**Background**

We supply machine builders who fit robots into their own cells for machine loading, welding and grinding. They ask for a floor-mounted six-axis industrial robot arm that handles medium parts, stands in a small space beside a machine, and arrives ready to bolt down and plug in. We expect to sell about 300 a year.

**Goals**

- Payload 10 kg, with load moments of 22 Nm about axes 4 and 5 and 9.8 Nm about axis 6.
- Reach 1,450 mm from axis 1 to the wrist centre.
- Travel of at least: axis 1 ±150°; axis 2 85° forward and 60° back from upright; axis 3 80° up and 70° down from level; axis 4 ±160°; axis 5 ±100° from straight; axis 6 ±320°.
- Speed of at least 150°/s on axes 1 and 2, 200°/s on axis 3, 250°/s on axes 4 and 5, and 320°/s on axis 6.
- Compressed air at 0.6 MPa and 24 V signals available near the wrist.
- Every axis holds its position when power fails, and keeps its zero while the cabinet is off.

**Constraints**

- The tool face follows ISO 9409-1-50-4-M6.
- The base bolts to our customers' floor plates: four M16 on a 316 mm square.
- The base with its mated supply plugs stands within 420 by 600 mm.
- Mass at most 170 kg, for the customers' lifting gear.
- Drives and controller stand in a separate cabinet, with 220 V class servo drives and 24 V for auxiliaries.
- Protection IP50. The air carries grinding dust and weld spatter.
- No cable may hang outside the arm. Leads that a hand or spatter can reach need a second protection (IEC 60204-1).
- Axes 1 to 3 need mechanical stops that arrest the arm at full speed and load.

# The design

**What 10 kg at full stretch asks of the joints**

22 Nm about axis 5 puts the load's centre 22 / 98.1 = 0.224 m beyond it. I estimate 34 kg for everything beyond J2.

| Axis | Need at rest | Rated / peak |
|---|---|---|
| J2 | 98.1 N × 1.48 m = 145 Nm, plus 34 kg × 9.81 × 0.65 m = 217 Nm: 362 Nm | 412 / 1029 Nm |
| J3 | 98.1 N × 0.884 m = 87 Nm, plus 21 kg × 9.81 × 0.32 m = 66 Nm: 153 Nm | 200 / 600 Nm |
| J4 | 22 Nm, plus the wrist's own weight | 33 / 73 Nm |
| J5 | 22 Nm, plus the wrist's own weight | 30 / 70 Nm |
| J6 | 9.8 Nm | 10 / 30 Nm |

J1 carries no weight in torque, only inertia. I limit the load's acceleration to 1.5 g. At 1.67 m that is 14.7 / 1.67 = 8.8 rad/s², and with an estimated 60 kg m² it takes 530 Nm of J1's 1029.

**Decisions**

1. **One upper arm on the right, the motors of J2 and J3 to the left.** A yoke with two beams would be stiffer, but its left beam would have to pass outside the J2 motor, which ends 207 mm from the middle plane. With one beam the forearm stays in the middle plane. The beam bows outward: its inner face stands about 150 mm out, against the fork's half width of 73, so the forearm folds down beside it.

2. **The J1 motor stands on its own axis, and the cables go round it.** The alternative is an offset motor over a hollow reducer. With a 130 frame and a 28 mm bundle, the motor's centre moves at least 65 + 14 = 79 mm off the axis, and the joint needs another gear pair. Coaxial, J1 and J2 use the same types of motor, reducer and input gear. The price is a cable well round the reducer's pedestal.

3. **Cycloidal reducers on J1 to J3.** Their angular-contact bearings also serve as the joint's bearing, so no separate slewing ring is needed.
   - J1 and J2: size 42, 104:1 at the joint, 7.2 Nm motor. 3000 / 104 = 28.8 rpm, which allows 170°/s. The motor gives 7.2 × 104 × 0.8 = 599 Nm, so the reducer's 412 Nm sets the rating.
   - J3: size 25, 80:1, 3.2 Nm motor. 3.2 × 80 × 0.8 = 205 Nm, and 223°/s.

4. **J4 turns halfway along the forearm, with its motor beside the cable sleeve.** A 60 frame motor next to the 20 mm sleeve would reach 10 + 60 = 70 mm from the axis, and at the motor's flange the housing's outside is only about 62 mm below that axis. A long 40 frame motor of 150 W fits. It drives a hollow strain wave unit through a 2:1 belt, 102:1 in all. The unit's crossed-roller bearing carries the whole fork.

5. **Both wrist motors lie across the fork.** A J6 motor in the wrist would save a belt and a mitre pair, but its power and encoder leads would have to flex through J5's 230° of travel. Instead:
   - J5 has a 20:25 belt and a 100:1 unit: 6000 / 125 = 48 rpm, or 288°/s.
   - J6 has a belt, mitre gears on the J5 axis and an 80:1 unit: 360°/s. It turns a little with J5, and the controller takes that out.
   - J5's belt sees 70 / 125 / 0.75 = 0.75 Nm at peak, and is good for 1.3.

6. **Iron up to the shoulder, aluminium beyond it.** Each kilogram at the wrist centre costs J2 9.81 × 1.26 = 12 Nm, and only 50 Nm are free. So upper arm, elbow housing, fork, wrist housing and side covers are A356. Base and turret are ductile iron, where mass does little harm to the joints. At 300 a year, sand casting gives hollow, closed links without the tooling of die casting. Walls are 9 to 10 mm in iron, 7 in the upper arm and 5 in elbow and fork. Most machined faces carry 2 to 3 mm of stock.

7. **Stops that crush.** At full speed and load I estimate 295 J on J1, 220 J on J2 and 75 J on J3, where 10 kg at 0.884 m and 21 kg at 0.32 m alone bring that; the rotor has to be added. A rubber spring that peaks at 26 kN would need 2 × 295 / 26 = 23 mm of travel on J1, and would throw the arm back.
   - J1 and J2 fold a stainless cup: 26 kN × 15 mm = 390 J.
   - J3 upsets an aluminium slug: a mean of 17.5 kN × 8 mm = 140 J.
   - Each stands 1.5° past the range and is renewed after a hit.

8. **Leads inside the links.** Round J1, J2 and J3 the bundle lies in a hairpin that rolls half as far as the joint turns. Through J4, six leads twist in a 17 mm bore. Clamps, bushes, grommets and a gland grip the leads on both sides of each joint they pass. In the open turret and at the J3 motor they have PUR sheaths or a conduit. On the fork are a 12-pole socket and a four-way air distributor.

9. **Brakes and zeros.** Every motor has a 24 V brake and an absolute encoder. Two lithium cells behind the connector plate, not in the model yet, are to keep the encoders counting. The plate comes out 150 mm on a service loop with everything plugged in, so changing one cell at a time doesn't lose the zeros.

10. **Dust.** Felt closes the seams of J1 to J3, the fork's neck reaches over J4's drive, and gaskets lie under the covers of the closed rooms.

**Making**

- Castings: cored sand castings, milled. Both J5 seats in the fork are bored in line from the left.
- Input gears: 16MnCr5, hobbed, case-hardened and ground.
- Tool flange, J4 carrier, posts, pulleys, bearing housing, cable sleeve and guide tube: turned.
- Plates, flat covers, gaskets and the bolting ring: laser cut. Clamps are also bent.
- Bought: motors, reducers, mitre gears, bearings, belts, seals, connectors, air fittings and screws.

**Assembly, from the floor up**

1. Base: buffers, cable loops, clamps and shelf, then the J1 reducer.
2. Lower the turret on, drive the carrier screws through the motor pocket, then lower in the motor with its gear.
3. Fit both reducers to the upper arm on the bench, hang it on the turret, and fit the J2 motor and stop.
4. Bolt on the elbow housing through its steel ring, then fit the J3 motor.
5. Slide in the finished J4 drive, and bolt on the fork through its open front.
6. Fit the wrist housing, J5 unit, cross shaft, J6 unit and tool flange, then motors and belts.
7. Fill with grease, since J1's upper plug lies under the tail cover. Then close the covers, fit the connector plate, and set the zeros with a gauge blade across the notches.

Each hairpin is laid before the next link goes on. Replacing the harness therefore means taking the arm apart link by link.

**Check against the brief**

| Target | Verdict |
|---|---|
| 10 kg; 22, 22 and 9.8 Nm | Met by the ratings: 33, 30 and 10 Nm. J6 has only 2% in hand, so the supplier must confirm its rating |
| Reach 1,450 mm | Met: 190 + 600 + 660 = 1,450 mm. An upper arm of 595 mm would miss it by 5, and would spare J2 only about 1.5 Nm |
| Travel, axes 1, 2, 4, 5, 6 | Met: ±165°; 95° and 70°; ±180°; ±115°; ±360° |
| Travel, axis 3 | 90° up, met. Down, 70° with the arm upright, met; the fork would meet the turret at about 76°, or 73° with J4 turned. With the arm level forward, only about 60°, where the wrist would meet the base. The controller limits J2 and J3 together there, since lowering the folded arm brings the wrist to the base too. Further down the wrist would be inside the robot itself, so no cell can need it. With the arm leaning back, to be tested |
| Speeds | Met: 170, 170, 223, 290, 288 and 360°/s |
| Air and signals near the wrist | Met: a 4 mm hose from the 0.6 MPa inlet, and 24 V at 1.5 A with the signals, end on the fork |
| Holding without power, zeros kept | Every motor has a brake. Zeros missed so far: the cells must still be added, and how long they last has to be worked out from the encoders' draw. J2's brake must hold 362 / 104 = 3.5 Nm; to be confirmed with the supplier and tested |
| Tool face, floor bolts | Met: four M6 and a 6 mm dowel hole on a 50 mm circle, 31.5 mm centring; four 18 mm holes on a 316 mm square |
| Floor area 420 × 600 mm | Met: about 370 × 530 mm with plugs |
| Mass 170 kg | Estimated at 140 to 150 kg; to be weighed |
| Separate cabinet, 220 V and 24 V | Met by the arm's motors and brakes; the cabinet itself isn't part of this design |
| IP50 | To be tested, as are felts and rubber under weld spatter |
| No outside cables | Missed at the motors of J2 and J3, where short leads run in the open to the plugs; met along the rest of the arm, for J1's leads pass the turret's left opening 64 mm from the middle plane, where its face stands at 98. Covers must close in the leads and plugs of J2 and J3, and leave the motors their cooling and the arm its clearance |
| Second protection | Missed: sheaths and conduit are there, but nothing closes them at the guide bush. A boot must do it, with one leg for the conduit and one for the four sheaths. Where they part has to be worked out, since the power leads of J1 and J2 leave the bush within the conduit's width |
| Stops on axes 1 to 3 | Missed on J2 and J3, not shown on J1. With the drive pushing on at its peak, J1's cup must take 295 J + 1029 Nm / 180 mm × 15 mm = 381 J of its 390, too close for an estimate. With the weight as well, J2's must take 220 J + 1391 Nm / 119.5 mm × 15 mm = 395 J, and J3's upper slug 75 J + 753 Nm / 72 mm × 8 mm = 159 J of its 140, even without the rotor. Cups and slugs must take more, and then pass a drop test. J3's lower buffer acts from 71.5°, for at 81.5° the fork would meet the turret first. It must stop the arm before about 73°, where the fork, with J4 turned, would meet the turret or J2's stop. At the finger's radius of 72 mm that leaves 1.9 mm, not the slug's 8. With drive and weight pushing on at 753 Nm / 72 mm = 10.5 kN, that asks a mean of 75 / 1.9 + 10.5 = 50 kN, and more with the rotor, against the slug's 17.5, so slug and finger must be calculated anew, and the turret and J2's stop cut lower if that fails |

**Weak spots that stay open**

- J4's bearing is tilted with an estimated 170 Nm of its allowed 187 on the ramp, so the 1.5 g limit must hold in controlled stops too. A stop on the brakes alone gives an estimated 200 Nm, over that figure but under the bearing's static limit of 510. Either the supplier allows such stops, or J4 needs a larger unit.
- J4, J5 and J6 have no hard stops; the controller alone limits them. A runaway would tear the leads in J4, so the cabinet must cut its drive past ±180°.
- Inside the closed links the leads have braided sleeves, not jackets, because a jacketed cable's bend doesn't fit. Their life is to be tested.
- The reducers' mounting sizes must be checked against the supplier's drawings before the castings are ordered.

The model that follows has neither the covers at J2 and J3, nor the boot at the guide bush, nor the encoder board's cells, nor stronger cups, slugs and finger for the stops, and can't be released without them.

design.py (build123d, millimetres) builds the pieces and their assembly, and ends with product, the parts list, where each made piece names the folder of its shop programs. Its other words: bodies: what moves as one, the first standing still; joins: how the copies of a body hold; joints: a tree, each at 0 in the pose drawn; couples: gears, screws, belts and cables; cables: drawn only; order: each copy with the way it comes from, and how far; show: about six seconds of the product at work; stands: false if it is held, hung or bolted down; mounted: what a wall, door or bench holds; yearly: how many are made in a year; spec: the ratings, loads, sizes and flows of such a product; drives: what moves each axis; tools: tool points with their payload; unit: two parts of one bought reducer or screw. Part 1 of 5:

FILE: design.py
"""Six-axis industrial robot arm, 10 kg at 1450 mm. The arm points to -x, the motors of J2 and J3 to -y."""

import math
from bisect import bisect
from functools import cache
from itertools import accumulate
from types import SimpleNamespace as Sizes
from typing import NamedTuple

from build123d import *


PITCH = {3: 0.5, 4: 0.7, 5: 0.8, 6: 1, 8: 1.25, 10: 1.5}
CLEAR = {3: 3.4, 4: 4.5, 5: 5.5, 6: 6.6, 8: 9, 10: 11, 16: 18}
UP, DOWN, FRONT, BACK, LEFT, RIGHT = (0, 0, 1), (0, 0, -1), (-1, 0, 0), (1, 0, 0), (0, -1, 0), (0, 1, 0)
STANDING = (Align.CENTER, Align.CENTER, Align.MIN)


class Holes(NamedTuple):
    """Like holes that go in from a plane. kind: "plain", "tapped through" or "reamed" (through); "blind", "tapped" or "dowel" (blind)."""
    at: Plane
    spots: list
    d: float
    depth: float
    kind: str = "plain"
    fine: float = 0
    way: float = 0  # how far the tap drill goes, where it opens a passage

    @property
    def pitch(self):
        return self.fine or PITCH[self.d]

    @property
    def drilled(self):
        return self.way or self.depth + {"tapped": 2.5 * self.pitch if self.kind == "tapped" else 0, "dowel": 1.5}.get(self.kind, 0)

    def places(self, above=0):
        return [self.at.location * Pos(x, y, above) for x, y in self.spots]


class Notch(NamedTuple):
    """A zero notch in the rim of a joint's face. The plane's x points to it, and its round bottom lies at the radius r."""
    at: Plane
    r: float
    depth: float


def circle(d, count, start=0):
    return [(d / 2 * math.cos(a), d / 2 * math.sin(a)) for k in range(count) for a in [math.radians(start + 360 * k / count)]]


def grid(xs, ys):
    return [(x, y) for x in xs for y in ys]


def facing(at, level, way=1):
    """The plane at that level along an axis, looking along it or back."""
    return Plane(at.origin + at.z_dir * level, x_dir=at.x_dir, z_dir=at.z_dir * way)


def clocked(at, angle):
    """The plane turned about its own axis."""
    return Plane(at.location * Rot(0, 0, angle))


def bearing_of(angle):
    """A direction about a y axis, from the back toward the top."""
    return Vector(BACK).rotate(Axis.Y, -angle)


# ---- Axes
SHOULDER_X, SHOULDER_Z = -190, 455
UPPER_ARM, ELBOW_RISE, FOREARM, HAND = 600, 25, 660, 90
ELBOW_Z = SHOULDER_Z + UPPER_ARM
WRIST_X, WRIST_Z = SHOULDER_X - FOREARM, ELBOW_Z + ELBOW_RISE
J1_RANGE, J2_RANGE, J3_RANGE = (-165, 165), (-95, 70), (-70, 90)
OVERRUN = 1.5  # from the end of a range to its buffer
# The buffers are crushed, and are renewed after a hit. At full speed and load, rotors included, J1 brings 295 J, J2 220 J and J3 75 J.
# J1 and J2 fold up a cup of soft stainless steel: 26 kN over 15 mm, 390 J, which also covers gravity and a drive that pushes on at its peak.
# J3 upsets a slug of pure aluminium: 11 rising to 24 kN over 8 mm
CUP = Sizes(d=14, bore=11.2, floor=2, length=24, stroke=15)
ZERO_W, ZERO_ANGLES = 3, {"J2": 135, "J3": 320, "J5": 135}  # at an axis's zero a gauge blade drops into both its notches
J1_SEAM, J2_SEAM, J3_SEAM, J4_SEAM = 185, 100, 66, 328  # a height, two y, and a distance ahead of J3
SEAM_GAP = 1
STOCK = 3  # on cast faces that are machined
FIT = 0.02  # off the radius of a spigot
SNUG = 0.008  # on the diameter: the grip of a bearing's inner ring (k5); the outer rings slide in H7 seats
GASKET, GASKET_GAP = 1, 0.8

# ---- Bought drives: mounting sizes after the usual catalogue types, to be checked against the supplier's drawings
RV42 = Sizes(out_d=118, pilot_d=136, flange_d=159, flange_at=22, seat=42, length=56, case_pcd=147, case_screw=6, out_pcd=88, out_screw=10,
             dowel=6, dowel_out=14, crank_r=36, spur=52, floor=20, boss_d=136, case_thread=20)
RV25 = Sizes(out_d=94, pilot_d=113, flange_d=133, flange_at=22, seat=40, length=54, case_pcd=123, case_screw=5, out_pcd=54, out_screw=8,
             dowel=5, dowel_out=10, crank_r=30, spur=40, floor=16, boss_d=106, case_thread=15)
RV_PINS, RV_CASE_SCREWS, RV_OUT_SCREWS, RV_RECESS, RV_ROOM = 40, 16, 9, 3, 20
RV_DOWEL = Sizes(seat=10, travel=2, room=1)  # its depth in the carrier; its slot's extra length, and the room under its tip
MODULE, PINION, BACKLASH = 1, 20, 0.08
SERVO130 = Sizes(frame=130, corner=82.5, flange=12, pilot_d=110, pilot=6, pcd=145, screw=8, bolts=4, shaft_d=22, shaft=55, stator=116,
                 brake=164, end=211, cap_d=80, gap=74, seal_d=118, cord=2, end_screw=6, lip_d=38)
SERVO80 = Sizes(frame=80, corner=53, waist=47, flange=8, pilot_d=70, pilot=3, pcd=90, screw=5, bolts=4, shaft_d=19, shaft=35, stator=70,
                brake=108, end=130, cap_d=74, gap=77, seal_d=75.5, cord=1.5, end_screw=5, lip_d=35)
SERVO40 = Sizes(frame=40, corner=27, flange=5, pilot_d=30, pilot=2.5, pcd=46, screw=4, bolts=2, shaft_d=8, shaft=25, stator=52, brake=79,
                end=98, cap_d=36)
SERVO40_LONG = Sizes(**{**vars(SERVO40), "stator": 74, "brake": 101, "end": 120})
TIE_HEADS, LEAD_COVER = Sizes(pcd=116, d=8), Sizes(w=44, t=3)  # on the back of J1's brake, and on top of J3's
KEY_W, KEY_RISE, LIP_SEAL_W = 6, 2.5, 7
SMALL_KEY = Sizes(w=3, foot=2.2, top=5.2, way=5.4, motor=14, mitre=10, pulley=6)  # 3 x 3, as on a servo's shaft of 8: radii, then lengths
OUT_DOWEL = Sizes(d=3, length=10, depth=5)  # it clocks a link on a strain wave unit's output
WAVE20 = Sizes(out_d=70, body_d=70, flange_d=90, flange_at=25, seat=40, pilot_d=54, length=46, pcd=84, screw=3, screws=12, out_pcd=62,
               outs=8, shaft_d=25, bore=21, collar_d=36, shoulder=55, end=55, ratio=51)
WAVE17 = Sizes(out_d=38, body_d=63, flange_d=79, flange_at=25, seat=30.5, pilot_d=40, length=31, pcd=71, screw=4, screws=6, out_pcd=26,
               outs=8, shaft_d=8, bore=0, collar_d=11, shoulder=31.5, end=38.5, ratio=-100)
WAVE14 = Sizes(out_d=31, body_d=56, flange_d=73, flange_at=20, seat=27, pilot_d=48, length=34, pcd=65, screw=4, screws=6, out_pcd=23,
               outs=6, shaft_d=8, bore=0, collar_d=11, shoulder=50, end=65, ratio=-80)
GREASE_PLUG = Sizes(d=10, pitch=1, length=8, thread=12)  # one on each side of a cycloidal reducer, and two for the mitre gears
CORD_GROOVE = {2: (3, 1.5), 1.5: (2, 1.15)}  # O-ring cord: width and depth

# Each cycloidal joint: origin on the reducer's output face, z away from the motor, x toward the motor's plugs
J2_CLOCK = math.radians(42)
J1_AXIS = Plane((0, 0, J1_SEAM - 10), x_dir=FRONT, z_dir=DOWN)
J2_AXIS = Plane((0, J2_SEAM - RV42.flange_at, 0), x_dir=(math.cos(J2_CLOCK), 0, -math.sin(J2_CLOCK)), z_dir=RIGHT)  # in the upper arm
J2_IN_TURRET = Plane(Pos(SHOULDER_X, 0, SHOULDER_Z) * J2_AXIS.location)
J3_AXIS = Plane((0, J3_SEAM - RV25.flange_at, 0), x_dir=DOWN, z_dir=RIGHT)  # in the elbow housing
J3_IN_ARM = Plane(Pos(0, 0, UPPER_ARM) * J3_AXIS.location)


def motor_holes(at, motor):
    return Holes(facing(at, -motor.gap, -1), circle(motor.pcd, 4, 45), motor.screw, 2 * motor.screw, "tapped")


def carrier_holes(at, rv):
    return Holes(facing(at, 0), circle(rv.out_pcd, RV_OUT_SCREWS), CLEAR[rv.out_screw], rv.floor)


def case_holes(at, rv):
    return Holes(facing(at, rv.seat, -1), circle(rv.case_pcd, RV_CASE_SCREWS, 180 / RV_CASE_SCREWS), rv.case_screw,
                 rv.case_thread, "tapped")


def grease_hole(at, way, sunk=0):
    return Holes(at, [(0, 0)], GREASE_PLUG.d, GREASE_PLUG.thread + sunk, "tapped", GREASE_PLUG.pitch, way)


def slanted_port(at, r, level, slant, length):
    """A grease hole out of a motor's pocket, toward the plane's x and rising toward the motor."""
    start = at.location * Pos(r, 0, level) * Rot(0, 90 + slant, 0)
    return grease_hole(Plane(start).offset(length), length + 3 + GREASE_PLUG.d / 2 * math.tan(math.radians(slant)))


def out_dowel(at, w, depth, kind="reamed"):
    """Midway between two screws of a strain wave unit's output."""
    return Holes(at, [(-w.out_pcd / 2, 0)], OUT_DOWEL.d, depth, kind)


def out_spots(w):
    return circle(w.out_pcd, w.outs, 180 / w.outs)


def earth_hole(at, x=0, y=0):
    return Holes(at, [(x, y)], 5, 8, "tapped")


# ---- Harness: each lead's diameter, and its place in the bundle from stretch to stretch
LEADS = {"J1 power": 8, "J2 power": 8, "J3 power": 7, "J4 power": 5, "J5 power": 5, "J6 power": 5,
         **{f"J{n} encoder": 5 for n in range(1, 7)}, "tool": 5, "air": 4, "arm earth": 3, "base earth": 3, "encoder trunk": 8,
         "brake trunk": 7}
WRIST_LEADS = ["J5 power", "J5 encoder", "air", "tool", "J6 encoder", "J6 power"]
THIN_LEADS = ["J5 power", "J5 encoder", "J3 encoder", "J4 power", "J4 encoder", "J6 encoder", "J6 power", "tool"]
BASE_LAY = dict(zip(["J1 power", "J2 power", "J3 power", "J1 encoder", *THIN_LEADS, "air", "arm earth", "J2 encoder"],
                    circle(9.4, 3, 210) + circle(23, 12, 285)))
LEFT_LAY = {"J1 power": (-5.5, 0), "J2 power": (5.5, 0), "J1 encoder": (0, 7.5), "J2 encoder": (0, -7.5)}
ARM_LAY = {**dict(zip(THIN_LEADS, [(u, v) for v in (-5.5, 5.5) for u in (-7.7, -2.6, 2.6, 7.7)])), "J3 power": (0, 0), "air": (-6.3, 0),
           "arm earth": (6.3, 0)}
ELBOW_LAY = {**dict(zip([*THIN_LEADS[:4], "J3 power", *THIN_LEADS[4:]], grid((-6, 0, 6), (-6, 0, 6)))), "air": (3, 9.4)}
FOREARM_LAY = dict(zip([*WRIST_LEADS[:2], "J4 power", "J4 encoder", *WRIST_LEADS[2:]], circle(14, 8, 67.5)[::-1]))
WRIST_LAY = dict(zip(WRIST_LEADS, circle(10.4, 6)))
SHEATH_WALL = 1  # of the PUR sheath that a lead has where a hand or spatter can reach it
CONDUIT_D, CONDUIT_BEND = 27, 42  # the corrugated PUR conduit that takes the arm's leads past the turret's windows; it may be laid at 35
J1_SPRING_D = 36.4  # the guard spring round J1's hairpin, of wire 2 at a pitch of 5; its clamp and its socket squeeze it
GROMMET = Sizes(d=32, wall=5, lip=3, t=2.5, spread=1.15)  # its hole lets the leads' plugs through
# The wrist motors have short leads of their own, which plug into the harness behind the fork's hatch. Power and encoder have housings of
# different sizes, and J5 and J6 different keys, so that each half fits its own mate only. All are flat, to pass the J3 slot
POWER_PLUG = dict(t=8, w=14, length=28, rating="6 poles, 250 V 5 A, with screen clamp", grams=5)
ENCODER_PLUG = dict(t=7, w=10, length=22, rating="6 poles, 30 V 1 A, with screening shell", grams=4)
INLINE_PLUGS = {"J5 power": Sizes(**POWER_PLUG, y=-16, coding="A", key=-4.5, finish="black plastic"),
                "J6 power": Sizes(**POWER_PLUG, y=16, coding="B", key=4.5, finish="orange plastic"),
                "J5 encoder": Sizes(**ENCODER_PLUG, y=-27, coding="C", key=-2, finish="green plastic"),
                "J6 encoder": Sizes(**ENCODER_PLUG, y=27, coding="D", key=2, finish="white plastic")}
INLINE_AT = Sizes(x=203, z=24, slant=30, entry=6)
EARTH_LUG = Sizes(d=10, t=1.5, barrel=5, start=7, end=15, hole=5.3, washer=0.6)


def sheathed(name):
    return LEADS[name] + 2 * SHEATH_WALL


# ---- Base
DRUM_D, DRUM_WALL, DRUM_DRAFT, BASE_FLOOR = 332, 9, 1.1, 20
FOOT_H, FOOT_RING_D, FOOT_R, FOOT_BLEND, FOOT_EDGE = 24, 354, 27, 70, 3
FEET = grid((-158, 158), (-158, 158))
FOOT_HOLES = Holes(Plane((0, 0, 0), x_dir=BACK, z_dir=DOWN), FEET, CLEAR[16], FOOT_H)  # M16 floor bolts
FLOOR_DOWELS = Holes(FOOT_HOLES.at, [(0, -164), (0, 164)], 10, 14, "dowel")
BOX_END, BOX_HALF, BOX_SHOULDER, BOX_TOP, BOX_CORNER, BOX_FLANGE, BOX_GROWTH, BOX_BLEND = 230, 122, 133, 146, 22, 12, 7, 10
BOX_FLOOR = FOOT_H - FOOT_EDGE
MOUTH_W, MOUTH_H, MOUTH_R, PLATE_MID = 208, 88, 20, 84
PEDESTAL_D, PEDESTAL_WALL = 174, 10
PEDESTAL_PAD = Sizes(x=92, w=26, top=76)  # it faces the connector plate
DRAIN = Sizes(angle=100, r=61, z=10, mouth=176, stem=24)  # J1's grease leaves down a stem and out through the floor
DRAIN_AT = clocked(Plane.XY, DRAIN.angle)
J1_DRAIN = grease_hole(Plane(DRAIN_AT.location * Pos(DRAIN.mouth, 0, DRAIN.z) * Rot(0, 90, 0)), DRAIN.mouth - DRAIN.r)
J1_ROOM_FLOOR = J1_AXIS.origin.Z - RV42.length - RV_ROOM
DRAIN_WAY = Holes(DRAIN_AT.offset(J1_ROOM_FLOOR), [(DRAIN.r, 0)], 10, J1_ROOM_FLOOR - DRAIN.z + 3, "blind")
BASE_EARTH = earth_hole(Plane((PEDESTAL_PAD.x, 0, 62), x_dir=LEFT, z_dir=BACK))
FELT = Sizes(d=DRUM_D - DRUM_WALL - 1, w=3.5, h=4, groove_w=4, groove=2)  # keeps dust out of the J1 seam, squeezed by a quarter
J1_STOP = Sizes(x0=168, x1=200, w=44, top=199, blend=5)
J1_LUG = Sizes(r=192, w=28, top=200, slope=20, root=212)
J1_BUFFER = Sizes(r=180, z=193, pocket=20, corner=3)  # each cup lies in a pocket as deep as its folds are high
# The stop block's flanks are milled parallel to the lug as it arrives; z points out of each flank
J1_FLANKS = [Plane(Rot(0, 0, way * (180 - J1_RANGE[1] - OVERRUN)) * Pos(J1_BUFFER.r, -way * (J1_LUG.w / 2 + CUP.stroke), J1_SEAM)
                   * Rot(-way * 90, 0, 0)) for way in (1, -1)]
J1_POCKETS = [Plane(at.origin, x_dir=at.x_dir, z_dir=UP) for at in J1_FLANKS]
J1_ZERO = [Notch(Plane((0, 0, z), x_dir=RIGHT, z_dir=way), DRUM_D / 2 - ZERO_W / 2, 5)
           for z, way in ((J1_SEAM, UP), (J1_SEAM + SEAM_GAP, DOWN))]
BOX_FACE = Plane((BOX_END, 0, 0), x_dir=RIGHT, z_dir=BACK)
PLATE_SPOTS = [(-112.5, 117), (0, 137), (112.5, 117), (-113, 33), (0, 32), (113, 33)]
BOX_HOLES = Holes(BOX_FACE, PLATE_SPOTS, 4, 8, "tapped")
PLATE_T = 4
PLATE_AT = BOX_FACE.offset(GASKET_GAP)
CONNECTORS = [(-83, PLATE_MID), (-29, PLATE_MID)]
CONNECTOR_CUTOUT, CONNECTOR_SPOTS = (35, 65), grid((-16, 16), (-41.5, 41.5))  # size 10B bulkhead housing
CONNECTOR_HOLES = Holes(Plane.XY.offset(PLATE_T), [(x + u, y + v) for x, y in CONNECTORS for u, v in CONNECTOR_SPOTS], 4, PLATE_T,
                        "tapped through")
AIR_INLET = Holes(Plane.XY.offset(PLATE_T), [(60, 96)], 10, PLATE_T, "tapped through", 0.75)
BOARD = Sizes(w=100, h=74, t=1.6, r=3, y=46, standoff=25, spots=grid((-45, 45), (-32, 32)), hole=3.2)
BOARD_OUTLETS, BOARD_INLET = grid((-30, -4, 22), (-32, -23)), (41, -14)
BOARD_CELLS, CELL_PEGS = [(0, 25), (0, -1)], Sizes(spots=[(-23.24, 6), (23.24, -6)], d=2.64)  # two AA holders and their pegs
BOARD_AIR = Sizes(at=(BOARD.y - AIR_INLET.spots[0][0], AIR_INLET.spots[0][1] - PLATE_MID), d=6)
STANDOFF_D = 4.2
STANDOFF_HOLES = Holes(Plane.XY.offset(PLATE_T), [(BOARD.y + x, PLATE_MID + y) for x, y in BOARD.spots], STANDOFF_D, PLATE_T, "reamed")
LARGE_CLAMP = Sizes(room=36, t=1.5, w=14, span=54, foot=64, r=1.5, lay=BASE_LAY, spread=1.1, across=BACK, way=RIGHT)
SMALL_CLAMP = Sizes(room=27, t=1.5, w=14, span=46, foot=56, r=1.5, lay=ARM_LAY, spread=1.15, across=DOWN, way=LEFT)
LINER_SQUEEZE, LINER_LIP = 1, 2  # a clamp's split rubber liner stands so much higher than its room, and closes on the leads
WELL_R, CLAMP_ANGLES = 122, (40, 52)  # the first clamp holds the leads, the second their guard spring
BASE_CLAMPS = [Plane(Rot(0, 0, angle) * Pos(WELL_R, 0, BASE_FLOOR + 3)) for angle in CLAMP_ANGLES]
# A shelf on four corbels of the pedestal spans that part of the well which the hairpin's bend never comes to
SHELF = Sizes(z=96, t=5, radii=(89, 154), angle=-12, half=78, corner=6, chamfer=2.5)
CORBEL = Sizes(r=96, w=14, h=18, angles=(-70, -22, 26, 74))  # from the shelf's middle
SHELF_AT = clocked(Plane.XY.offset(SHELF.z), SHELF.angle)
SHELF_HOLES = Holes(SHELF_AT, [circle(2 * CORBEL.r, 1, angle)[0] for angle in CORBEL.angles], 4, 8, "tapped")


def liner_at(at, clamp):
    """The middle of a clamp's room, looking along the leads."""
    return Plane(at.location * Plane((0, 0, clamp.room / 2), x_dir=clamp.across, z_dir=clamp.way).location)


def clamp_holes(at, clamp):
    return Holes(at, grid((-clamp.span / 2, clamp.span / 2), (0,)), 4, 8, "tapped")


# ---- Turret. Rows: belly x z, back x z, width to the right and to the left, fullness of belly and back
TURRET_PLANE = Plane((0, 0, 0), x_dir=BACK, z_dir=LEFT)
TURRET_ROWS = [
    (-272, 536, -251, 554, 62, 32, 2.5, 2.5), (-292, 509, -219, 569, 68, 39, 3.2, 3.2), (-303, 479, -182, 576, 74, 45, 4, 4.4),
    (-305, 442, -138, 576, 80, 52, 4.2, 5.2),
    (-296, 405, -94, 565, 86, 60, 4.2, 6), (-270, 368, -57, 534, 92, 70, 4.2, 6.5), (-228, 332, -24, 488, 97, 83, 4, 7),
    (-185, 301, 11, 439, 101, 95, 4, 7),
    (-148, 275, 52, 382, 106, 108, 3.5, 6.5), (-118, 249, 94, 322, 118, 121, 3, 5), (-97, 222, 126, 258, 135, 137, 2.4, 2.8),
    (-82, 192, 152, 192, 154, 154, 2, 2)]
TURRET_WALL, TURRET_FLOOR, RIM_TOP = 10, 209, 196
SKIRT = [(0, RIM_TOP, 164), (-30, 272, 92)]  # x, z, radius
SHOULDER_D, SHOULDER_WELL_D, SHOULDER_WEB = 216, 202, (14, 24)
MOTOR_PAD_D, MOTOR_PAD_T, TURRET_BOSS_D = 160, 22, 132
REAR_WINDOW_D, REAR_WINDOW_Z, COLLAR = 180, (262, 620), 11
SIDE_WINDOW = [(-95, 0), (-68, 66), (0, 95), (80, 88), (150, 62), (190, 32), (203, 0)]  # half of it, from J2 toward the motor's plugs
SIDE_FACE = Sizes(y=66, slant=13, bevel=16, depth=12, collar=24)
TAIL_FLOOR, TAIL_TOP, TAIL_X, TAIL_R, TAIL_WALL, TAIL_ROOT = 203, 314, 146, 55, 9, [(20, 92), (72, 104)]
TAIL_SLOPE, TAIL_COVER_T = math.radians(33), 4
TAIL_FACE = Plane((103, 0, 307), x_dir=(math.cos(TAIL_SLOPE), 0, -math.sin(TAIL_SLOPE)),
                  z_dir=(math.sin(TAIL_SLOPE), 0, math.cos(TAIL_SLOPE)))
TAIL_COVER = Sizes(x=67, r=50, front=1, half=89, corner=4, land=17)
TAIL_HOLES = Holes(TAIL_FACE.offset(-TAIL_COVER_T), [(11, -75), (10, 0), (11, 75), (95, -32), (95, 32)], 4, 8, "tapped")
TAIL_PLUG = Holes(Plane((147.5, -63.9, 239), x_dir=DOWN, z_dir=(0.48, -0.88, 0)), [(0, 0)], 10, 16, "tapped through", 1)
SIDE_PADS = Sizes(xs=(-31, 39), z=247, y=148, w=20, h=62, pitch=40)
# The pads on both flanks take the lifting brackets, with four M8 screws a side
SIDE_PAD_HOLES = [Holes(Plane((0, way * SIDE_PADS.y, SIDE_PADS.z), x_dir=BACK, z_dir=(0, way, 0)),
                        grid(SIDE_PADS.xs, (-SIDE_PADS.pitch / 2, SIDE_PADS.pitch / 2)), 8, 13, "tapped") for way in (-1, 1)]
RIM_BOSS = Sizes(angles=(-60, -120), r=167, w=18, top=208)
RIM_HOLES = [Holes(Plane((RIM_BOSS.r * c, RIM_BOSS.r * s, 199), x_dir=DOWN, z_dir=(c, s, 0)), [(0, 0)], 5, 8, "tapped")
             for a in RIM_BOSS.angles for c, s in circle(2, 1, a)]
PORT_D = 18  # the stem round a grease hole
J1_PORT = slanted_port(clocked(J1_AXIS, 180), SERVO130.pilot_d / 2, -51, 25, 31)  # under the tail cover
J2_PORT = slanted_port(clocked(J2_IN_TURRET, -70), SERVO130.pilot_d / 2, -50, 28, 42)  # over the J1 motor, in the rear window
J1_PLUG_ROOM = Sizes(d=38, length=27)  # cored beside the shoulder's web for the plug's coupling nut
J2_STOP = Sizes(w=32, y0=40, y1=119, t=17, r=7, z=566, screw_y=54, sink=6.5, nose_r=2)
J2_STOP_BOSS = Sizes(w=60, top=572, play=0.3)  # the block lies in a slot between two cheeks, which take the blow
J2_STOP_SEAT = Plane((SHOULDER_X, 0, J2_STOP.z))
J2_STOP_HOLE = Holes(J2_STOP_SEAT, [(0, J2_STOP.screw_y)], 6, J2_STOP.z - SHOULDER_Z - SHOULDER_WELL_D / 2, "tapped through")
J2_ZERO = [Notch(Plane(origin, x_dir=bearing_of(ZERO_ANGLES["J2"]), z_dir=way), SHOULDER_D / 2 - ZERO_W / 2, 5)
           for origin, way in (((SHOULDER_X, J2_SEAM, SHOULDER_Z), RIGHT), ((0, J2_SEAM + SEAM_GAP, 0), LEFT))]
SEAM_FELTS = {"Shoulder": Sizes(d=207.5, w=3.5), "Elbow": Sizes(d=156.5, w=2)}  # they close the J2 and J3 seams
SEAM_FELT_T = 1.3
GUIDE = Sizes(d=42, bore=34, socket_d=36, socket=14, flange_d=62, flange=5, below=24, above=24, pcd=52, screw=4)
GUIDE_AT = Plane((WELL_R, 0, J1_SEAM + SEAM_GAP), x_dir=RIGHT, z_dir=DOWN)
GUIDE_HOLES = Holes(GUIDE_AT, circle(GUIDE.pcd, 4, 45), GUIDE.screw, 8, "tapped")
GUIDE_BUSH = Sizes(d=GUIDE.bore + 0.4, length=10, flange_d=40, flange=3, spread=1.1)
GUIDE_BUSH_AT = Plane.XY.shift_origin((WELL_R, 0, 0)).offset(GUIDE_AT.origin.Z + GUIDE.above)
J2_CABLE = Sizes(r=90, angle=-66, y=8, boss_d=52, room_d=40)  # the way through the shoulder's web
SHOULDER_GROMMET = Plane(Plane((SHOULDER_X, J2_CABLE.y, SHOULDER_Z), x_dir=bearing_of(J2_CABLE.angle),
                               z_dir=RIGHT).location * Pos(J2_CABLE.r, 0))

# ---- Upper arm. Rows: inner face y z, outer face y z, half width, fullness of inner and outer face
ARM_PLANE = Plane((0, 0, 0), x_dir=RIGHT, z_dir=BACK)
ELBOW_D = 162
ARM_ROWS = [(*r[:5], *r[4:]) for r in [
    (98, 108, 98, -108, 108, 2, 2), (110, 108, 122, -108, 108, 2, 2), (124, 110, 170, -98, 106, 2.1, 2.2),
    (136, 117, 212, -52, 101, 2.4, 2.7), (145, 131, 236, 20, 90, 2.9, 3.3),
    (150, 160, 246, 115, 76, 3.5, 3.8), (151, 215, 244, 205, 65, 4, 3.8), (148, 285, 235, 290, 59, 4, 3.8),
    (137, 370, 218, 380, 58, 4, 3.8), (120, 440, 199, 465, 60, 4, 3.8),
    (107, 487, 177, 555, 66, 3.4, 3.4), (95, 508, 153, 620, 74, 2.6, 2.6), (83, 517, 118, 667, 79, 2.1, 2.1), (73, 519, 83, 681, 81, 2, 2),
    (64, 519, 64, 681, 81, 2, 2)]]
ARM_WALL, CUP_WALL, HUB_FACE_T = 7, 9, 12
ARM_SOLID_ENDS = [((-110, 110), (90, 163), (-115, -40)),
                  ((-90, 90), (60, 127), (UPPER_ARM + 25, UPPER_ARM + 90))]  # too narrow for sand
J2_PASSAGE, J3_PASSAGE = Sizes(r=90, w=22, half=22, deep=46), Sizes(r=71.5, w=9, half=26, deep=44)  # curved cable slots
# Two buttresses on the hub carry J2's buffers. back: their outline, as (into the lug, height over J2) when they meet the block
J2_LUGS = Sizes(y0=103, y1=124, stock=2, root=90, flank_r=107, corner=3, back=[(4, 127), (28, 113), (46, 60)])
J2_BUFFER = Sizes(r=119.5, y=110)
# Each lug's flank is milled parallel to the block as it arrives; x points into the lug
J2_FLANKS = [Plane(Rot(0, way * OVERRUN - end, 0) * Pos(way * (J2_STOP.w / 2 + CUP.length), J2_SEAM + SEAM_GAP, J2_LUGS.flank_r)
                   * Plane((0, 0, 0), x_dir=(way, 0, 0), z_dir=LEFT).location) for end, way in zip(J2_RANGE, (1, -1))]
J2_BUFFER_HOLES = [Holes(Plane(at.from_local_coords((0, way * (J2_BUFFER.r - J2_LUGS.flank_r), J2_SEAM + SEAM_GAP - J2_BUFFER.y)),
                               x_dir=RIGHT, z_dir=-at.x_dir), [(0, 0)], 4, 10, "tapped") for at, way in zip(J2_FLANKS, (1, -1))]
HUB_BOSS = Sizes(angle=72, r=117, y=146, d=18)
# J3's stop is a steel finger on the elbow that runs in a curved groove of the arm, between two buffers
J3_STOP = Sizes(angle=120, foot=(58, 76, 22), finger=(67.5, 76, 9), y0=48, y1=58, y2=79, screws=(67, 15), corner=4.5, sink=6.5)
J3_GROOVE = Sizes(r=72, w=10, depth=13, buffer=17)  # buffer: the length of one, in degrees
J3_BUFFER = Sizes(w=8.5, t=12, play=0.1)  # narrower than its groove, so that it can swell
J3_BUFFER_FACES = [J3_STOP.angle - end + way * (OVERRUN + J3_STOP.finger[2]) for end, way in zip(J3_RANGE, (1, -1))]
J3_ZERO = [Notch(Plane(origin, x_dir=bearing_of(ZERO_ANGLES["J3"]), z_dir=way), ELBOW_D / 2 - ZERO_W / 2, 4)
           for origin, way in (((0, J3_SEAM + SEAM_GAP, UPPER_ARM), LEFT), ((0, J3_SEAM, 0), RIGHT))]
SERVICE = Sizes(d=92, hole=70, t=3, pcd=81, rim=14)
SERVICE_SEATS = [Plane((0, 242, 175), x_dir=BACK, z_dir=RIGHT), Plane((0, 205, 423), x_dir=BACK, z_dir=(0, 0.975, 0.222))]
ARM_CLAMPS = [seat.offset(-depth) for seat, depth in zip(SERVICE_SEATS, (77, 64))]
SERVICE_HOLES = [Holes(seat, circle(SERVICE.pcd, 4, 45), 4, 8, "tapped") for seat in SERVICE_SEATS]
GREASE_BOSS_D, ARM_GREASE = 26, [(J2_AXIS, RV42, 158), (J3_IN_ARM, RV25, 122)]  # level of each plug's boss
ARM_EARTH = earth_hole(Plane(ARM_CLAMPS[1].location * Rot(0, 0, 90)), 13.5, -15)

# ---- Elbow housing. Rows: right side x y, left side x y, depth below and above, fullness right and left
ELBOW_TILT = math.degrees(math.atan2(ELBOW_RISE, J4_SEAM))
ELBOW_PLANE = Plane.XY.rotated((0, ELBOW_TILT, 0))
ELBOW_ROWS = [
    (-340, 58, -340, -58, 59, 57.5, 2, 2), (-310, 58, -310, -58, 59, 60, 2.05, 2.05), (-262, 59, -262, -60, 58, 65, 2.35, 2.35),
    (-180, 60, -180, -62, 55, 72, 2.35, 2.35),
    (-125, 61, -110, -64, 61, 76, 2.4, 2.4), (-98, 62, -35, -63, 73, 79, 2.4, 2.5), (-87, 63, 35, -50, 78, 80, 2.3, 2.5),
    (-83, 64.5, 70, -12, 80, 81, 2.1, 2.3),
    (-81, 66.5, 80, 35, 81, 81, 2, 2), (-81, 69, 81, 69, 81, 81, 2, 2)]
ELBOW_WALL, ELBOW_WELL_D, ELBOW_RIB = 5, 152, ((-45, 0), (24, 34), (30, 100))
ELBOW_GROMMET = Plane((-126, 4, 42), x_dir=RIGHT, z_dir=BACK)  # in the wall that shuts the J4 drive in
HATCH = Sizes(length=164, w=68, r=6, t=3, rim=8, opening=(140, 50, 8))  # over the J4 belt, motor and plugs
HATCH_SEAT = Plane(ELBOW_PLANE.from_local_coords((-227, 46, 0)), x_dir=ELBOW_PLANE.x_dir, z_dir=RIGHT)
HATCH_HOLES = Holes(HATCH_SEAT, grid((-76, 76), (-22, 22)), 4, HATCH.rim, "tapped through")
J3_STOP_SEAT = Plane((0, J3_STOP.y0, 0), x_dir=bearing_of(J3_STOP.angle), z_dir=RIGHT)
J3_STOP_BOSS = Sizes(half=35, y0=30, y1=57)  # the stop's foot lies in a pocket, whose ends take the blow
J3_STOP_HOLES = Holes(J3_STOP_SEAT, [circle(2 * J3_STOP.screws[0], 1, way * J3_STOP.screws[1])[0] for way in (1, -1)], 6, 13, "tapped")
J3_PORT = slanted_port(Plane(J3_AXIS.origin, x_dir=FRONT, z_dir=RIGHT), SERVO80.pilot_d / 2, -57, 40, 18)
BOLTING_RING = Sizes(d=68, bore=36, t=4)  # steel, under the heads of the J3 carrier's screws
CRESCENT = Sizes(outer=[(-72, -4), (-67, 22), (-52, 42), (-39, 51), (-24, 57)], inner=[(-24, 45), (-44, 45), (-50, 5), (-50, -4)], corner=8,
                 foam=6)
BOWL_RELIEF = Sizes(r=56, w=9, angles=(-85, -42), depth=2)  # under the motor
BOWL_HOLE = Sizes(at=(10, 51), d=5, depth=3)
# J3's own two leads leave through a gland ahead of the motor, which grips their sheaths; its hole is cored to a bell inside
GLAND = Sizes(x=-60, y=-22, z=-25, boss_d=33, bell=5, flats=27, thread=8, room_d=19, insert=(8, 26),
              lay={"J3 power": (-3.8, 0), "J3 encoder": (4.8, 0)})
GLAND_HOLE = Holes(Plane((GLAND.x, GLAND.y, GLAND.z), x_dir=bearing_of(45), z_dir=LEFT), [(0, 0)], 25, 11, "tapped through", 1.5)
RECESS = [(-12, -9, 0, 73, 62), (-78, -18.5, 3.5, 110.5, 77.5)]  # floor and mouth: y, centre x z, half length and height
RECESS_WALL, J3_PAD, J3_PAD_D = 7, 84, 116
TOP_PADS = Sizes(xs=(-206, -50), z=90, w=18, length=58, pitch=17)
TOP_PAD_HOLES = Holes(Plane.XY.offset(TOP_PADS.z), grid(TOP_PADS.xs, (-TOP_PADS.pitch, 0, TOP_PADS.pitch)), 5, 7, "tapped")
J4_MOUTH = Plane((-J4_SEAM, 0, ELBOW_RISE), x_dir=RIGHT, z_dir=FRONT)
CARRIER = Sizes(d=106, t=8, spigot_d=90, spigot=4, pcd=98, ring=14)
MOUTH_HOLES = Holes(J4_MOUTH, circle(CARRIER.pcd, 8, 22.5), 4, 10, "tapped")
MOUTH_DOWEL = Holes(J4_MOUTH, [(-CARRIER.pcd / 2, 0)], OUT_DOWEL.d, OUT_DOWEL.depth, "dowel")

# ---- Wrist belts: 3GT, 6 wide, good for 1.3 Nm on 20 teeth
BELT_PITCH, BELT_W, BELT_T, PITCH_LINE, GROOVE_D, GROOVE_DEPTH, TEETH_W = 3, 6, 1.2, 0.38, 2, 1.2, 8
MOTOR_TEETH, J4_TEETH, WRIST_TEETH = 20, 40, 25
J4_CENTRES, J5_CENTRES, J6_CENTRES = 31.5, 99.7, 143.2  # belts of 156, 267 and 354
BELT_LEVEL = 16.5  # from a motor's flange to its pulley's teeth
MOTOR_PLATE = Sizes(w=40, h=78, t=4, spots=grid((-11, 11), (-34, 34)), travel=4)
POST = Sizes(d=10, length=45, spots=grid((-30, 30), (-18, 8)))
SLEEVE = Sizes(d=20, bore=17, length=109, spigot_d=40, spigot=6, flange_d=53, flange=3, pcd=46, screw=3, head_d=30, head=22, seat=24)
SLEEVE_BUSH = Sizes(d=SLEEVE.seat + 0.4, length=10, flange_d=28, flange=3, spread=1.25)  # it ends J4's twist on the fork's side

# ---- Fork, about the wrist centre. Rows: x, half width, half height, fullness
NECK_X = FOREARM - J4_SEAM - SEAM_GAP
FORK_ROWS = [(x, w, x, -w, h, h, n, n) for x, w, h, n in [
    (NECK_X + STOCK, 58, 58, 2), (322, 59, 58, 2), (290, 65, 58, 2.6), (240, 71, 57, 3.8), (175, 73, 56, 5.2), (100, 73, 55, 5.5),
    (40, 73, 52, 6.5),
    (0, 73, 50, 7), (-14.5, 72.5, 47.5, 7), (-27, 70.5, 42, 7), (-37, 67, 33, 7), (-44.5, 63.5, 22, 7), (-48, 61.5, 12.5, 7),
    (-49.3, 60.5, 4, 7)]]
FORK_WALL, FORK_SLOT, CROTCH_X, CROTCH_HOLE_D = 5, 44, 73, 72
COVER_Y, COVER_END, COVER_ROOF, COVER_SEAT = 56, 175, 67.5, 60.5
COVER_SPOTS = [(-44, 0), *grid((2,), (-44, 44)), *grid((95, 168), (-45.5, 45.5))]
BELT_WAY = Sizes(w=32, roof=69.5, heads=60.2)  # milled in each cover, 2 over the pulleys and 0.7 over the reducer's screws
POCKET = Sizes(r=40, end=168, corner=4.5, floor=50, step=76, ledge=42, wall=35, window=(78, 166, 29.5))
FORK_HATCH = Plane((228, 60, 0), x_dir=BACK, z_dir=RIGHT)  # for the wrist's plugs, the air hose and the sleeve's bush
FORK_HATCH_HOLES = Holes(FORK_HATCH, SERVICE_HOLES[0].spots, 4, 8, "tapped")
J4_AXIS = Plane((NECK_X + SEAM_GAP - CARRIER.t - WAVE20.seat, 0, 0), x_dir=RIGHT, z_dir=BACK)
# The neck's wall is faced on both sides in one set-up: its bore lets a cutter through to the pad under the screws and the sleeve
NECK = Sizes(d=108, depth=16, inner_d=96, wall=9, bore=SLEEVE.spigot_d, pad_d=80, faced_d=70.5)
NECK_WASHER = Sizes(d=8, bore=4.3, t=0.5)
J4_ZERO = [Notch(at, 58 - ZERO_W / 2, 5) for at in (J4_MOUTH, Plane((NECK_X, 0, 0), x_dir=RIGHT, z_dir=BACK))]
FORK_TOP = 58
SOCKET = Sizes(x=187, y=-8, w=28, pitch=21, d=20)
SOCKET_HOLES = Holes(Plane((SOCKET.x, SOCKET.y, FORK_TOP)), grid(*[(-SOCKET.pitch / 2, SOCKET.pitch / 2)] * 2), 3, 11, "tapped through")
AIR_OUTLET = Holes(Plane.XY.offset(FORK_TOP), [(238, -30)], 12, 11, "tapped through", 1)
VENT = Holes(Plane.XY.offset(FORK_TOP), [(149, -30)], 5, 11, "tapped through")


def side(y):
    """A plane on one side of the fork or wrist, looking outward."""
    return Plane((0, y, 0), x_dir=BACK, z_dir=(0, math.copysign(1, y), 0))


def cover_holes(way):
    return Holes(side(way * COVER_Y), COVER_SPOTS, 3, 7, "tapped")


def ledge_holes(way):
    return Holes(side(way * POCKET.ledge), [((J5_CENTRES if way > 0 else J6_CENTRES) + x, y) for x, y in MOTOR_PLATE.spots], 4,
                 POCKET.ledge - POCKET.wall, "tapped through")


J5_AXIS = side(POCKET.floor - WAVE17.flange_at)
J5_BOSS = Sizes(d=86, y=40)  # inside the right arm: it gives the J5 reducer's screws two diameters of thread
J5_CASE_HOLES = Holes(side(POCKET.floor), circle(WAVE17.pcd, WAVE17.screws), WAVE17.screw, POCKET.floor - J5_BOSS.y, "tapped through")
J5_CASE_DOWEL = Holes(side(POCKET.floor), circle(WAVE17.pcd, 1, 90), OUT_DOWEL.d, OUT_DOWEL.depth, "dowel")
J5_CASE_SLOT = Sizes(at=clocked(side(POCKET.floor), 90), length=4, depth=6)  # for that dowel, which sits in the reducer's flange
NECK_HOLES = Holes(J4_AXIS, out_spots(WAVE20), CLEAR[4], NECK.wall)
NECK_DOWEL = out_dowel(J4_AXIS, WAVE20, OUT_DOWEL.depth, "dowel")
SLEEVE_HOLES = Holes(J4_AXIS, circle(SLEEVE.pcd, 4, 45), SLEEVE.screw, NECK.wall, "tapped through")

# ---- Wrist
BARREL_D, BARREL_HALF, NOSE_D, NOSE_END, WRIST_FLOOR = 100, 42, 82, 68, 5.5
BARREL_RIGHT = Sizes(y=J5_BOSS.y - 2, z=-46)  # its right face is milled back down to this height, to slide in past the fork's boss
SUPPORT = Sizes(bore=50, d=65, w=7, shoulder_d=54)  # bearing 6810
CARTRIDGE = Sizes(spigot_d=34, spigot=16, flange=3, pcd=42, neck=16, boss_d=30, boss=3.5, groove=5)
SHAFT_BEARING = Sizes(bore=8, d=22, w=7)  # bearing 608
SHAFT_SEAL = Sizes(bore=12, d=19, w=5, sunk=2)  # behind the inner bearing: it keeps the mitre gears' grease from the J6 belt
CARTRIDGE_Y = POCKET.floor - SUPPORT.w
CARTRIDGE_HOLES = Holes(side(-CARTRIDGE_Y), circle(CARTRIDGE.pcd, 6), 3, 7.5, "tapped")
MITRE = Sizes(module=1.25, teeth=20, face=5, back=26, hub_d=18, bore=8, screw_at=21, backlash=0.08)  # backlash: of the pair
SHIM = Sizes(d=14, t=1)  # behind each mitre gear, chosen in steps of 0.05 to set the mesh
WAVE_SEAL = Sizes(cord=1.5, level=30.5)  # the O-ring on the J6 unit's pilot
TOOL = Sizes(d=63, t=13, skirt=13, centring=31.5, deep=10, pcd=50, dowel=6, recess=1.5)  # ISO 9409-1-50-4-M6
J6_AXIS = Plane.XY.offset(TOOL.t - HAND)
J6_CASE_HOLES = Holes(facing(J6_AXIS, WAVE14.seat, -1), circle(WAVE14.pcd, WAVE14.screws), WAVE14.screw, 8.5, "tapped")
J5_OUT_HOLES = Holes(J5_AXIS, out_spots(WAVE17), CLEAR[4], WRIST_FLOOR)
J5_DOWEL = out_dowel(J5_AXIS, WAVE17, WRIST_FLOOR)
J5_DATUM = Holes(J5_AXIS, [(0, 0)], 8, WRIST_FLOOR, "reamed")  # both sides of the housing are machined from it
WRIST_PORTS = [Holes(Plane((way * (BARREL_D / 2 - 0.5), -5, 0), x_dir=UP, z_dir=(way, 0, 0)), [(0, 0)], GREASE_PLUG.d, GREASE_PLUG.thread,
                     "tapped through", GREASE_PLUG.pitch) for way in (-1, 1)]
J5_ZERO = [Notch(Plane((0, y, 0), x_dir=bearing_of(ZERO_ANGLES["J5"]), z_dir=RIGHT), BARREL_D / 2 - 2, depth)
           for y, depth in ((COVER_Y, COVER_Y - FORK_SLOT + 0.5), (BARREL_RIGHT.y, 5))]
J6_ZERO = [Notch(Plane((0, 0, z), x_dir=RIGHT, z_dir=DOWN), r, depth) for z, r, depth in ((-NOSE_END, 35, 2), (0, TOOL.d / 2 - 1, 14))]


# ---- Features
def turned(profile, at=Plane.XY):
    """The solid that a half section of (radius, level) sweeps about a plane's axis."""
    return at * Solid.revolve(Face(Wire.make_polygon([(r, 0, z) for r, z in profile])), 360, Axis.Z)


def drum(d, start, end, at=Plane.XY):
    return Solid.make_cylinder(d / 2, abs(end - start), at.offset(min(start, end)))


def block(xs, ys, zs, at=Plane.XY):
    return at * Solid.make_box(*(abs(b - a) for a, b in (xs, ys, zs)), Plane(tuple(min(v) for v in (xs, ys, zs))))


def prism(sketch, start, end, at=Plane.XY):
    return [at * Solid.extrude(Pos(0, 0, start) * face, (0, 0, end - start)) for face in sketch.faces()]


def drills(*patterns):
    """What the drills and taps take out. Threads stand at their major diameter."""
    tools = []
    for h in patterns:
        profile = [(0, 1), (h.d / 2, 1), (h.d / 2, -h.depth - 0.5), (0, -h.depth - 0.5)]
        if h.kind in ("tapped", "dowel"):
            r = (h.d - (h.pitch if h.kind == "tapped" else 0.2)) / 2
            profile[2:] = [(h.d / 2, -h.depth), (r, -h.depth), (r, -h.drilled), (0, -h.drilled - 0.36 * r)]
        elif h.kind == "blind":
            profile[2:] = [(h.d / 2, -h.depth), (0, -h.depth - 0.3 * h.d)]
        tools += [place * turned(profile) for place in h.places()]
    return tools


def bore(spots, d, start, end, at=Plane.XY):
    return [at * Pos(x, y) * drum(d, start, end) for x, y in spots]


def nose_and_flanks(x, r, corners, fillets=0):
    """An outline with a round nose about (x, 0), tangents from it to the first corner, and the other corners; symmetric about the x axis."""
    cx, cy = corners[0]
    way = math.copysign(1, x - cx)
    turn = math.atan2(cy, way * (cx - x)) - math.acos(r / math.hypot(cx - x, cy))
    touch = (x + way * r * math.cos(turn), r * math.sin(turn))
    with BuildSketch(mode=Mode.PRIVATE) as shape:
        with BuildLine():
            Polyline(touch, *corners, *[(u, -v) for u, v in corners[::-1]], (touch[0], -touch[1]))
            ThreePointArc((touch[0], -touch[1]), (x + way * r, 0), touch)
        make_face()
        if fillets:
            fillet([v for v in shape.vertices() if abs(v.X - corners[-1][0]) < 0.01], fillets)
    return shape.sketch


def rounded(w, h, r, x=0, y=0):
    with BuildSketch(mode=Mode.PRIVATE) as shape:
        with Locations((x, y)):
            RectangleRounded(w, h, r)
    return shape.sketch


def slot(length, w, x=0):
    with BuildSketch(mode=Mode.PRIVATE) as shape:
        with Locations((x, 0)):
            SlotOverall(length, w)
    return shape.sketch


def sector(r0, r1, half, corner=0):
    """A part of a ring, so many degrees to each side of the x axis."""
    with BuildSketch(mode=Mode.PRIVATE) as shape:
        with BuildLine():
            inner, outer = (CenterArc((0, 0), r, -half, 2 * half) for r in (r0, r1))
            Line(inner @ 0, outer @ 0)
            Line(inner @ 1, outer @ 1)
        make_face()
        if corner:
            fillet(shape.vertices(), corner)
    return shape.sketch


def notches(*marks):
    return [s for n in marks for s in prism(slot(10, ZERO_W, n.r + 5), -n.depth, 1, n.at)]


def involute(teeth, module, backlash, steps=5):
    """One flank from root to tip, as (radius, angle from the tooth's middle)."""
    pitch = module * teeth / 2
    base, root, tip = pitch * math.cos(math.radians(20)), pitch - 1.25 * module, pitch + module
    unrolled = lambda r: math.tan(a := math.acos(min(base / r, 1))) - a
    half = (math.pi * module / 2 - backlash) / 2 / pitch + unrolled(pitch)
    start = max(base, root)
    return [(r, half - unrolled(r)) for r in [root] * (root < base) + [start + (tip - start) * (k / steps) ** 1.5
                                                                       for k in range(steps + 1)]]


def spur_gear(teeth):
    flank, edges = involute(teeth, MODULE, BACKLASH), []
    polar = lambda r, a: Vector(r * math.cos(a), r * math.sin(a))
    for k in range(teeth):
        mid, step = math.tau * k / teeth, math.tau / teeth
        up, down = [polar(r, mid - a) for r, a in flank], [polar(r, mid + a) for r, a in flank[::-1]]
        edges += [Edge.make_spline(up), Edge.make_three_point_arc(up[-1], polar(flank[-1][0], mid), down[0]), Edge.make_spline(down),
                  Edge.make_three_point_arc(down[-1], polar(flank[0][0], mid + step / 2), polar(flank[0][0], mid + step - flank[0][1]))]
    return Face(Wire(edges))


def cord_groove(d, cord, level, way):
    """Four corners of an O-ring's groove in a face, from the outside inward."""
    w, deep = CORD_GROOVE[cord]
    return [(d / 2 + w / 2, level), (d / 2 + w / 2, level + way * deep), (d / 2 - w / 2, level + way * deep), (d / 2 - w / 2, level)]


def carrier_seal_d(rv):
    return rv.out_d - 10


def dowel_slot(rv):
    """The recess centres a reducer's carrier, and its dowel only clocks it: the slot points at the axis"""
    return slot(rv.dowel + RV_DOWEL.travel, rv.dowel + 2 * FIT, -rv.out_pcd / 2)


def gear_way_d(motor):
    return motor.shaft_d + 16


def carrier_seat(at, rv, motor, pad_d):
    """The machined way from a motor's face to its reducer's carrier: pilot pocket, bolting floor, centring recess, two O-ring grooves,
    and the dowel's slot."""
    top, pilot, out = -motor.gap, motor.pilot_d / 2, rv.out_d / 2
    way = gear_way_d(motor) / 2
    return turned([(0, top - STOCK - 1), (pad_d / 2 + 1, top - STOCK - 1), (pad_d / 2 + 1, top),
                   *cord_groove(motor.seal_d, motor.cord, top, 1), (pilot + 0.5, top), (pilot, top + 0.5),
                   (pilot, -rv.floor), (way, -rv.floor), (way, 0), *cord_groove(carrier_seal_d(rv), 2, 0, -1)[::-1], (out, 0),
                   (out, RV_RECESS - 0.5), (out + 0.5, RV_RECESS),
                   (rv.boss_d / 2 + 1, RV_RECESS), (rv.boss_d / 2 + 1, RV_RECESS + STOCK + 1), (0, RV_RECESS + STOCK + 1)],
                  at) + prism(dowel_slot(rv), -rv.dowel_out - RV_DOWEL.room, 1, at)


def case_seat(at, rv):
    """The machined cup for a reducer's case: room for its flange, bolting face, pilot bore and grease room."""
    r, pilot = rv.flange_d / 2 + 0.5, rv.pilot_d / 2
    return turned([(0, rv.flange_at - STOCK), (r, rv.flange_at - STOCK), (r, rv.seat), (pilot + 1, rv.seat), (pilot, rv.seat + 1),
                   (pilot, rv.length + RV_ROOM), (0, rv.length + RV_ROOM)], at)

def cast_cup(at, rv):
    return drum(rv.pilot_d - 2 * STOCK, -10, rv.length + RV_ROOM - STOCK, at)


def cast_pocket(at, rv, motor):
    pocket, way, top, end = motor.pilot_d / 2 - STOCK, gear_way_d(motor) / 2 - STOCK, -motor.gap - STOCK - 2, RV_RECESS + STOCK + 2
    return turned([(0, top), (pocket, top), (pocket, -rv.floor - STOCK), (way, -rv.floor - STOCK), (way, end), (0, end)], at)


# ---- Flowing bodies
def outline(ax, ay, bx, by, below, above, na, nb):
    """A cross-section standing on the line a to b in the parting plane. n: 2 is round, 7 nearly square. Flat flanks lean in for draft."""
    a, b = Vector(ax, ay), Vector(bx, by)
    middle, across, half = (a + b) / 2, (a - b).normalized(), (a - b).length / 2
    edges = []
    for high in (above, -below):
        leans = [min(0.03 * abs(high) * min(n - 2, 1), 0.3 * half) for n in (na, nb)]
        fine = []
        for k in range(201):
            n, lean, turn = (na, nb)[k > 100], leans[k > 100], k * math.pi / 200
            rise = math.sin(turn) ** (2 / n) if 0 < k < 200 else 0
            fine.append(((half - lean * rise) * math.copysign(abs(math.cos(turn)) ** (2 / n), 100 - k), high * rise))
        run = [0, *accumulate(math.dist(p, q) for p, q in zip(fine, fine[1:]))]
        spots = [(i := bisect(run, s) - 1, (s - run[i]) / (run[i + 1] - run[i])) for s in (run[-1] * k / 12 for k in range(1, 12))]
        points = [[p + (q - p) * t for p, q in zip(fine[i], fine[i + 1])] for i, t in spots]
        ways = [(Vector(0, 0, way * high) - across * lean).normalized() * (run[-1] / 12) for way, lean in zip((1, -1), leans)]
        edges.append(Edge.make_spline([a, *(middle + across * u + Vector(0, 0, z) for u, z in points), b], ways,
                                      parameters=list(range(13)), scale=False))
    return Wire(edges)


def even(rows, count):
    """Rows at even steps, on curves through the given ones that never overshoot."""
    steps = [math.hypot((math.dist(p[:2], q[:2]) + math.dist(p[2:4], q[2:4])) / 2, q[5] - p[5]) for p, q in zip(rows, rows[1:])]
    rates = [[(v - u) / h for u, v in zip(p, q)] for p, q, h in zip(rows, rows[1:], steps)]
    slopes = [rates[0], *([2 * u * v / (u + v) if u * v > 0 else 0 for u, v in zip(p, q)] for p, q in zip(rates, rates[1:])), rates[-1]]
    out = []
    for i in range(count):
        s, k = i * sum(steps) / (count - 1), 0
        while k < len(steps) - 1 and s > steps[k]:
            s, k = s - steps[k], k + 1
        t, h = s / steps[k], steps[k]
        out.append([(1 + 2 * t) * (1 - t) ** 2 * p + t * (1 - t) ** 2 * h * u + t * t * (3 - 2 * t) * q + t * t * (t - 1) * h * v
                    for p, q, u, v in zip(rows[k], rows[k + 1], slopes[k], slopes[k + 1])])
    return out


def body(rows, wall=0.0, at=Plane.XY, count=24):
    """One smooth solid through rows (ax, ay, bx, by, below, above, na, nb), which may fan round a bend. With a wall: the room inside it."""
    rows, moved = even(rows, count), []
    for k, row in enumerate(rows):
        before, after = rows[max(k - 1, 0)], rows[min(k + 1, count - 1)]
        ends, run = [], 0
        for i, j in ((0, 2), (2, 0)):
            here, along = Vector(*row[i:i + 2]), Vector(*after[i:i + 2]) - Vector(*before[i:i + 2])
            inward = Vector(-along.Y, along.X).normalized()
            here += inward * math.copysign(wall, inward.dot(Vector(*row[j:j + 2]) - here))
            ends, run = [*ends, here.X, here.Y], run + along.length / 2
        moved.append([*ends, *(row[i] - wall * math.hypot(1, (after[i] - before[i]) / run) for i in (4, 5)), *row[6:]])
    return Solid.make_loft([at * outline(*row) for row in moved])


def ruled(*rings):
    """A solid with straight sides from ring to ring, point to like point. The first and the last ring are flat."""
    return Solid(Shell([Face(rings[0]), *[Face.make_surface_from_curves(a.edge(), b.edge()) for a, b in zip(rings, rings[1:])],
                        Face(rings[-1])]))


LAND = 3.5  # what a window's lip ends in


def window(skin, floor, mouth):
    """Curves round an opening that runs through a skin from one ellipse (plane, half length, half width) to another.
    ring(grow, share) lies that share of the way along; ring(grow, rise=, ahead=) follows the lip, so much higher all round and toward -x."""
    def spot(way, share, grow):
        a, b = (at.from_local_coords(((u + grow) * way[0], (v + grow) * way[1])) for at, u, v in (floor, mouth))
        return a + (b - a) * share

    def lip(way, rise, ahead):
        a, b = spot(way, 0, LAND), spot(way, 1, LAND)
        hit = min((p for p, _ in skin.find_intersection_points(Axis(b, a - b))), key=lambda p: (p - b).length)
        return ((hit - a).length + rise + ahead * max(0, -2 * way[0] - 1)) / (b - a).length

    def ring(grow, share=None, rise=0, ahead=0):
        return Wire([Edge.make_spline([spot(way, lip(way, rise, ahead) if share is None else share, grow) for way in circle(2, 36)],
                                      periodic=True, parameters=list(range(37)))])

    return ring


def window_cut(ring, clear):
    """Toward -x the lip is blunt as it is, and the land runs out clear of it."""
    return ruled(ring(0, 0), ring(0, ahead=clear), ring(3 * LAND, ahead=clear), ring(3 * LAND, 1))


# ---- Base. Each casting is its outside less its core, then machined
def box_section(grow):
    """The connector box seen from behind: upright sides and a crowned top."""
    half, lean = BOX_HALF + grow, 3
    with BuildSketch(mode=Mode.PRIVATE) as shape:
        with BuildLine():
            Polyline((-half + lean, BOX_SHOULDER + grow), (-half, BOX_FLOOR - min(grow, 0)), (half, BOX_FLOOR - min(grow, 0)),
                     (half - lean, BOX_SHOULDER + grow))
            ThreePointArc((half - lean, BOX_SHOULDER + grow), (0, BOX_TOP + grow), (-half + lean, BOX_SHOULDER + grow))
        make_face()
        fillet(shape.vertices().group_by(Axis.Y)[-1], BOX_CORNER + min(grow, 0))
    return shape.sketch.face()


def drum_r(z):
    return DRUM_D / 2 + (J1_SEAM - z) * math.tan(math.radians(DRUM_DRAFT))


@cache
def base_outside():
    with BuildPart() as base:
        with BuildSketch(Plane.XY.offset(FOOT_H)) as foot:
            Circle(FOOT_RING_D / 2)
            with PolarLocations(0, 4, 45):
                add(nose_and_flanks(math.hypot(*FEET[0]), FOOT_R, [(150, 58)]))
            fillet([v for v in foot.vertices() if abs(math.hypot(v.X, v.Y) - FOOT_RING_D / 2) < 0.01 and abs(v.Y) > 1], FOOT_BLEND)
        extrude(amount=-FOOT_H - STOCK, taper=1.5)
        fillet(base.edges().group_by(Axis.Z)[-1], FOOT_EDGE)
        top = J1_STOP.top  # the rim is cast level with the stop block, to stand on
        # drum, connector box and stop block
        add(turned([(0, FOOT_H), (drum_r(FOOT_H) + 3, FOOT_H), (drum_r(FOOT_H + 4), FOOT_H + 4), (drum_r(top), top), (0, top)]))
        loft([BOX_FACE.offset(-160) * box_section(BOX_GROWTH), BOX_FACE.offset(STOCK) * box_section(0)], ruled=True)
        on_drum = lambda p: p.X > 90 and FOOT_H + 6 < p.Z < BOX_TOP + 8 and abs(math.hypot(p.X, p.Y) - drum_r(p.Z)) < 0.05
        fillet([e for e in base.edges() if on_drum(e @ 0.5)], BOX_BLEND)
        with BuildSketch(Plane.XY.offset(BOX_SHOULDER)):
            with Locations(((J1_STOP.x1 + 150) / 2, 0)):
                RectangleRounded(J1_STOP.x1 - 150 + 2, J1_STOP.w + 3, 5)
        extrude(amount=J1_STOP.top - BOX_SHOULDER, taper=1.2)
        fillet([e for e in base.edges(Select.NEW) if (e @ 0.5).Z < J1_STOP.top - 1], J1_STOP.blend)
    return base.part


@cache
def base_cores():
    """The cable well with the connector box, and the hollow under the pedestal."""
    seat, r, top = J1_AXIS.origin.Z - RV42.seat + STOCK, PEDESTAL_D / 2, J1_STOP.top + 4
    with BuildPart() as well:
        add(turned([(0, seat), (r - 2, seat), (r, seat - 2), (r, BASE_FLOOR + 4), (r + 4, BASE_FLOOR),
                    (drum_r(BASE_FLOOR) - DRUM_WALL - 5, BASE_FLOOR),
                    (drum_r(BASE_FLOOR) - DRUM_WALL, BASE_FLOOR + 5), (drum_r(top) - DRUM_WALL, top), (0, top)]))
        add(cast_cup(J1_AXIS, RV42))
        loft([BOX_FACE.offset(-140) * box_section(-DRUM_WALL + 3), BOX_FACE.offset(-BOX_FLANGE) * box_section(-DRUM_WALL)], ruled=True)
        add(prism(rounded(MOUTH_W, MOUTH_H, MOUTH_R, 0, PLATE_MID), -BOX_FLANGE - 2, STOCK + 2, BOX_FACE))
        # metal that stays: the clamps' pads, the shelf's corbels, the earth pad
        add([*[s for at in BASE_CLAMPS for s in prism(rounded(LARGE_CLAMP.foot + 16, 34, 4), -12, 0, at)],
             *[s for angle in CORBEL.angles
               for s in prism(slot(2 * CORBEL.w, CORBEL.w, CORBEL.r - CORBEL.w / 2), -CORBEL.h, 0, clocked(SHELF_AT, angle))],
             *prism(rounded(24, PEDESTAL_PAD.w, 3, PEDESTAL_PAD.x - 12), 0, PEDESTAL_PAD.top)], mode=Mode.SUBTRACT)
    roof = J1_AXIS.origin.Z - RV42.length - RV_ROOM - PEDESTAL_WALL
    under = turned([(0, roof), (r - PEDESTAL_WALL - 8, roof), (r - PEDESTAL_WALL, roof - 8), (r - PEDESTAL_WALL, -STOCK - 2),
                    (0, -STOCK - 2)])
    return well.part, under - prism(rounded(40, DRAIN.stem, 10, DRAIN.r + 8), -STOCK - 3, roof + 1, DRAIN_AT)


BASE_HOLES = [FOOT_HOLES, FLOOR_DOWELS, BOX_HOLES, DRAIN_WAY, J1_DRAIN, BASE_EARTH, case_holes(J1_AXIS, RV42),
              SHELF_HOLES, *[clamp_holes(at, LARGE_CLAMP) for at in BASE_CLAMPS]]
J1_FLANK_CUTS = [block((-25, 25), (-way * (J1_STOP.top + 1 - J1_SEAM), 0), (0, 20), at) for at, way in zip(J1_FLANKS, (1, -1))]
J1_POCKET_PLAN = rounded(J1_BUFFER.pocket, 2 * (CUP.length - CUP.stroke), J1_BUFFER.corner)
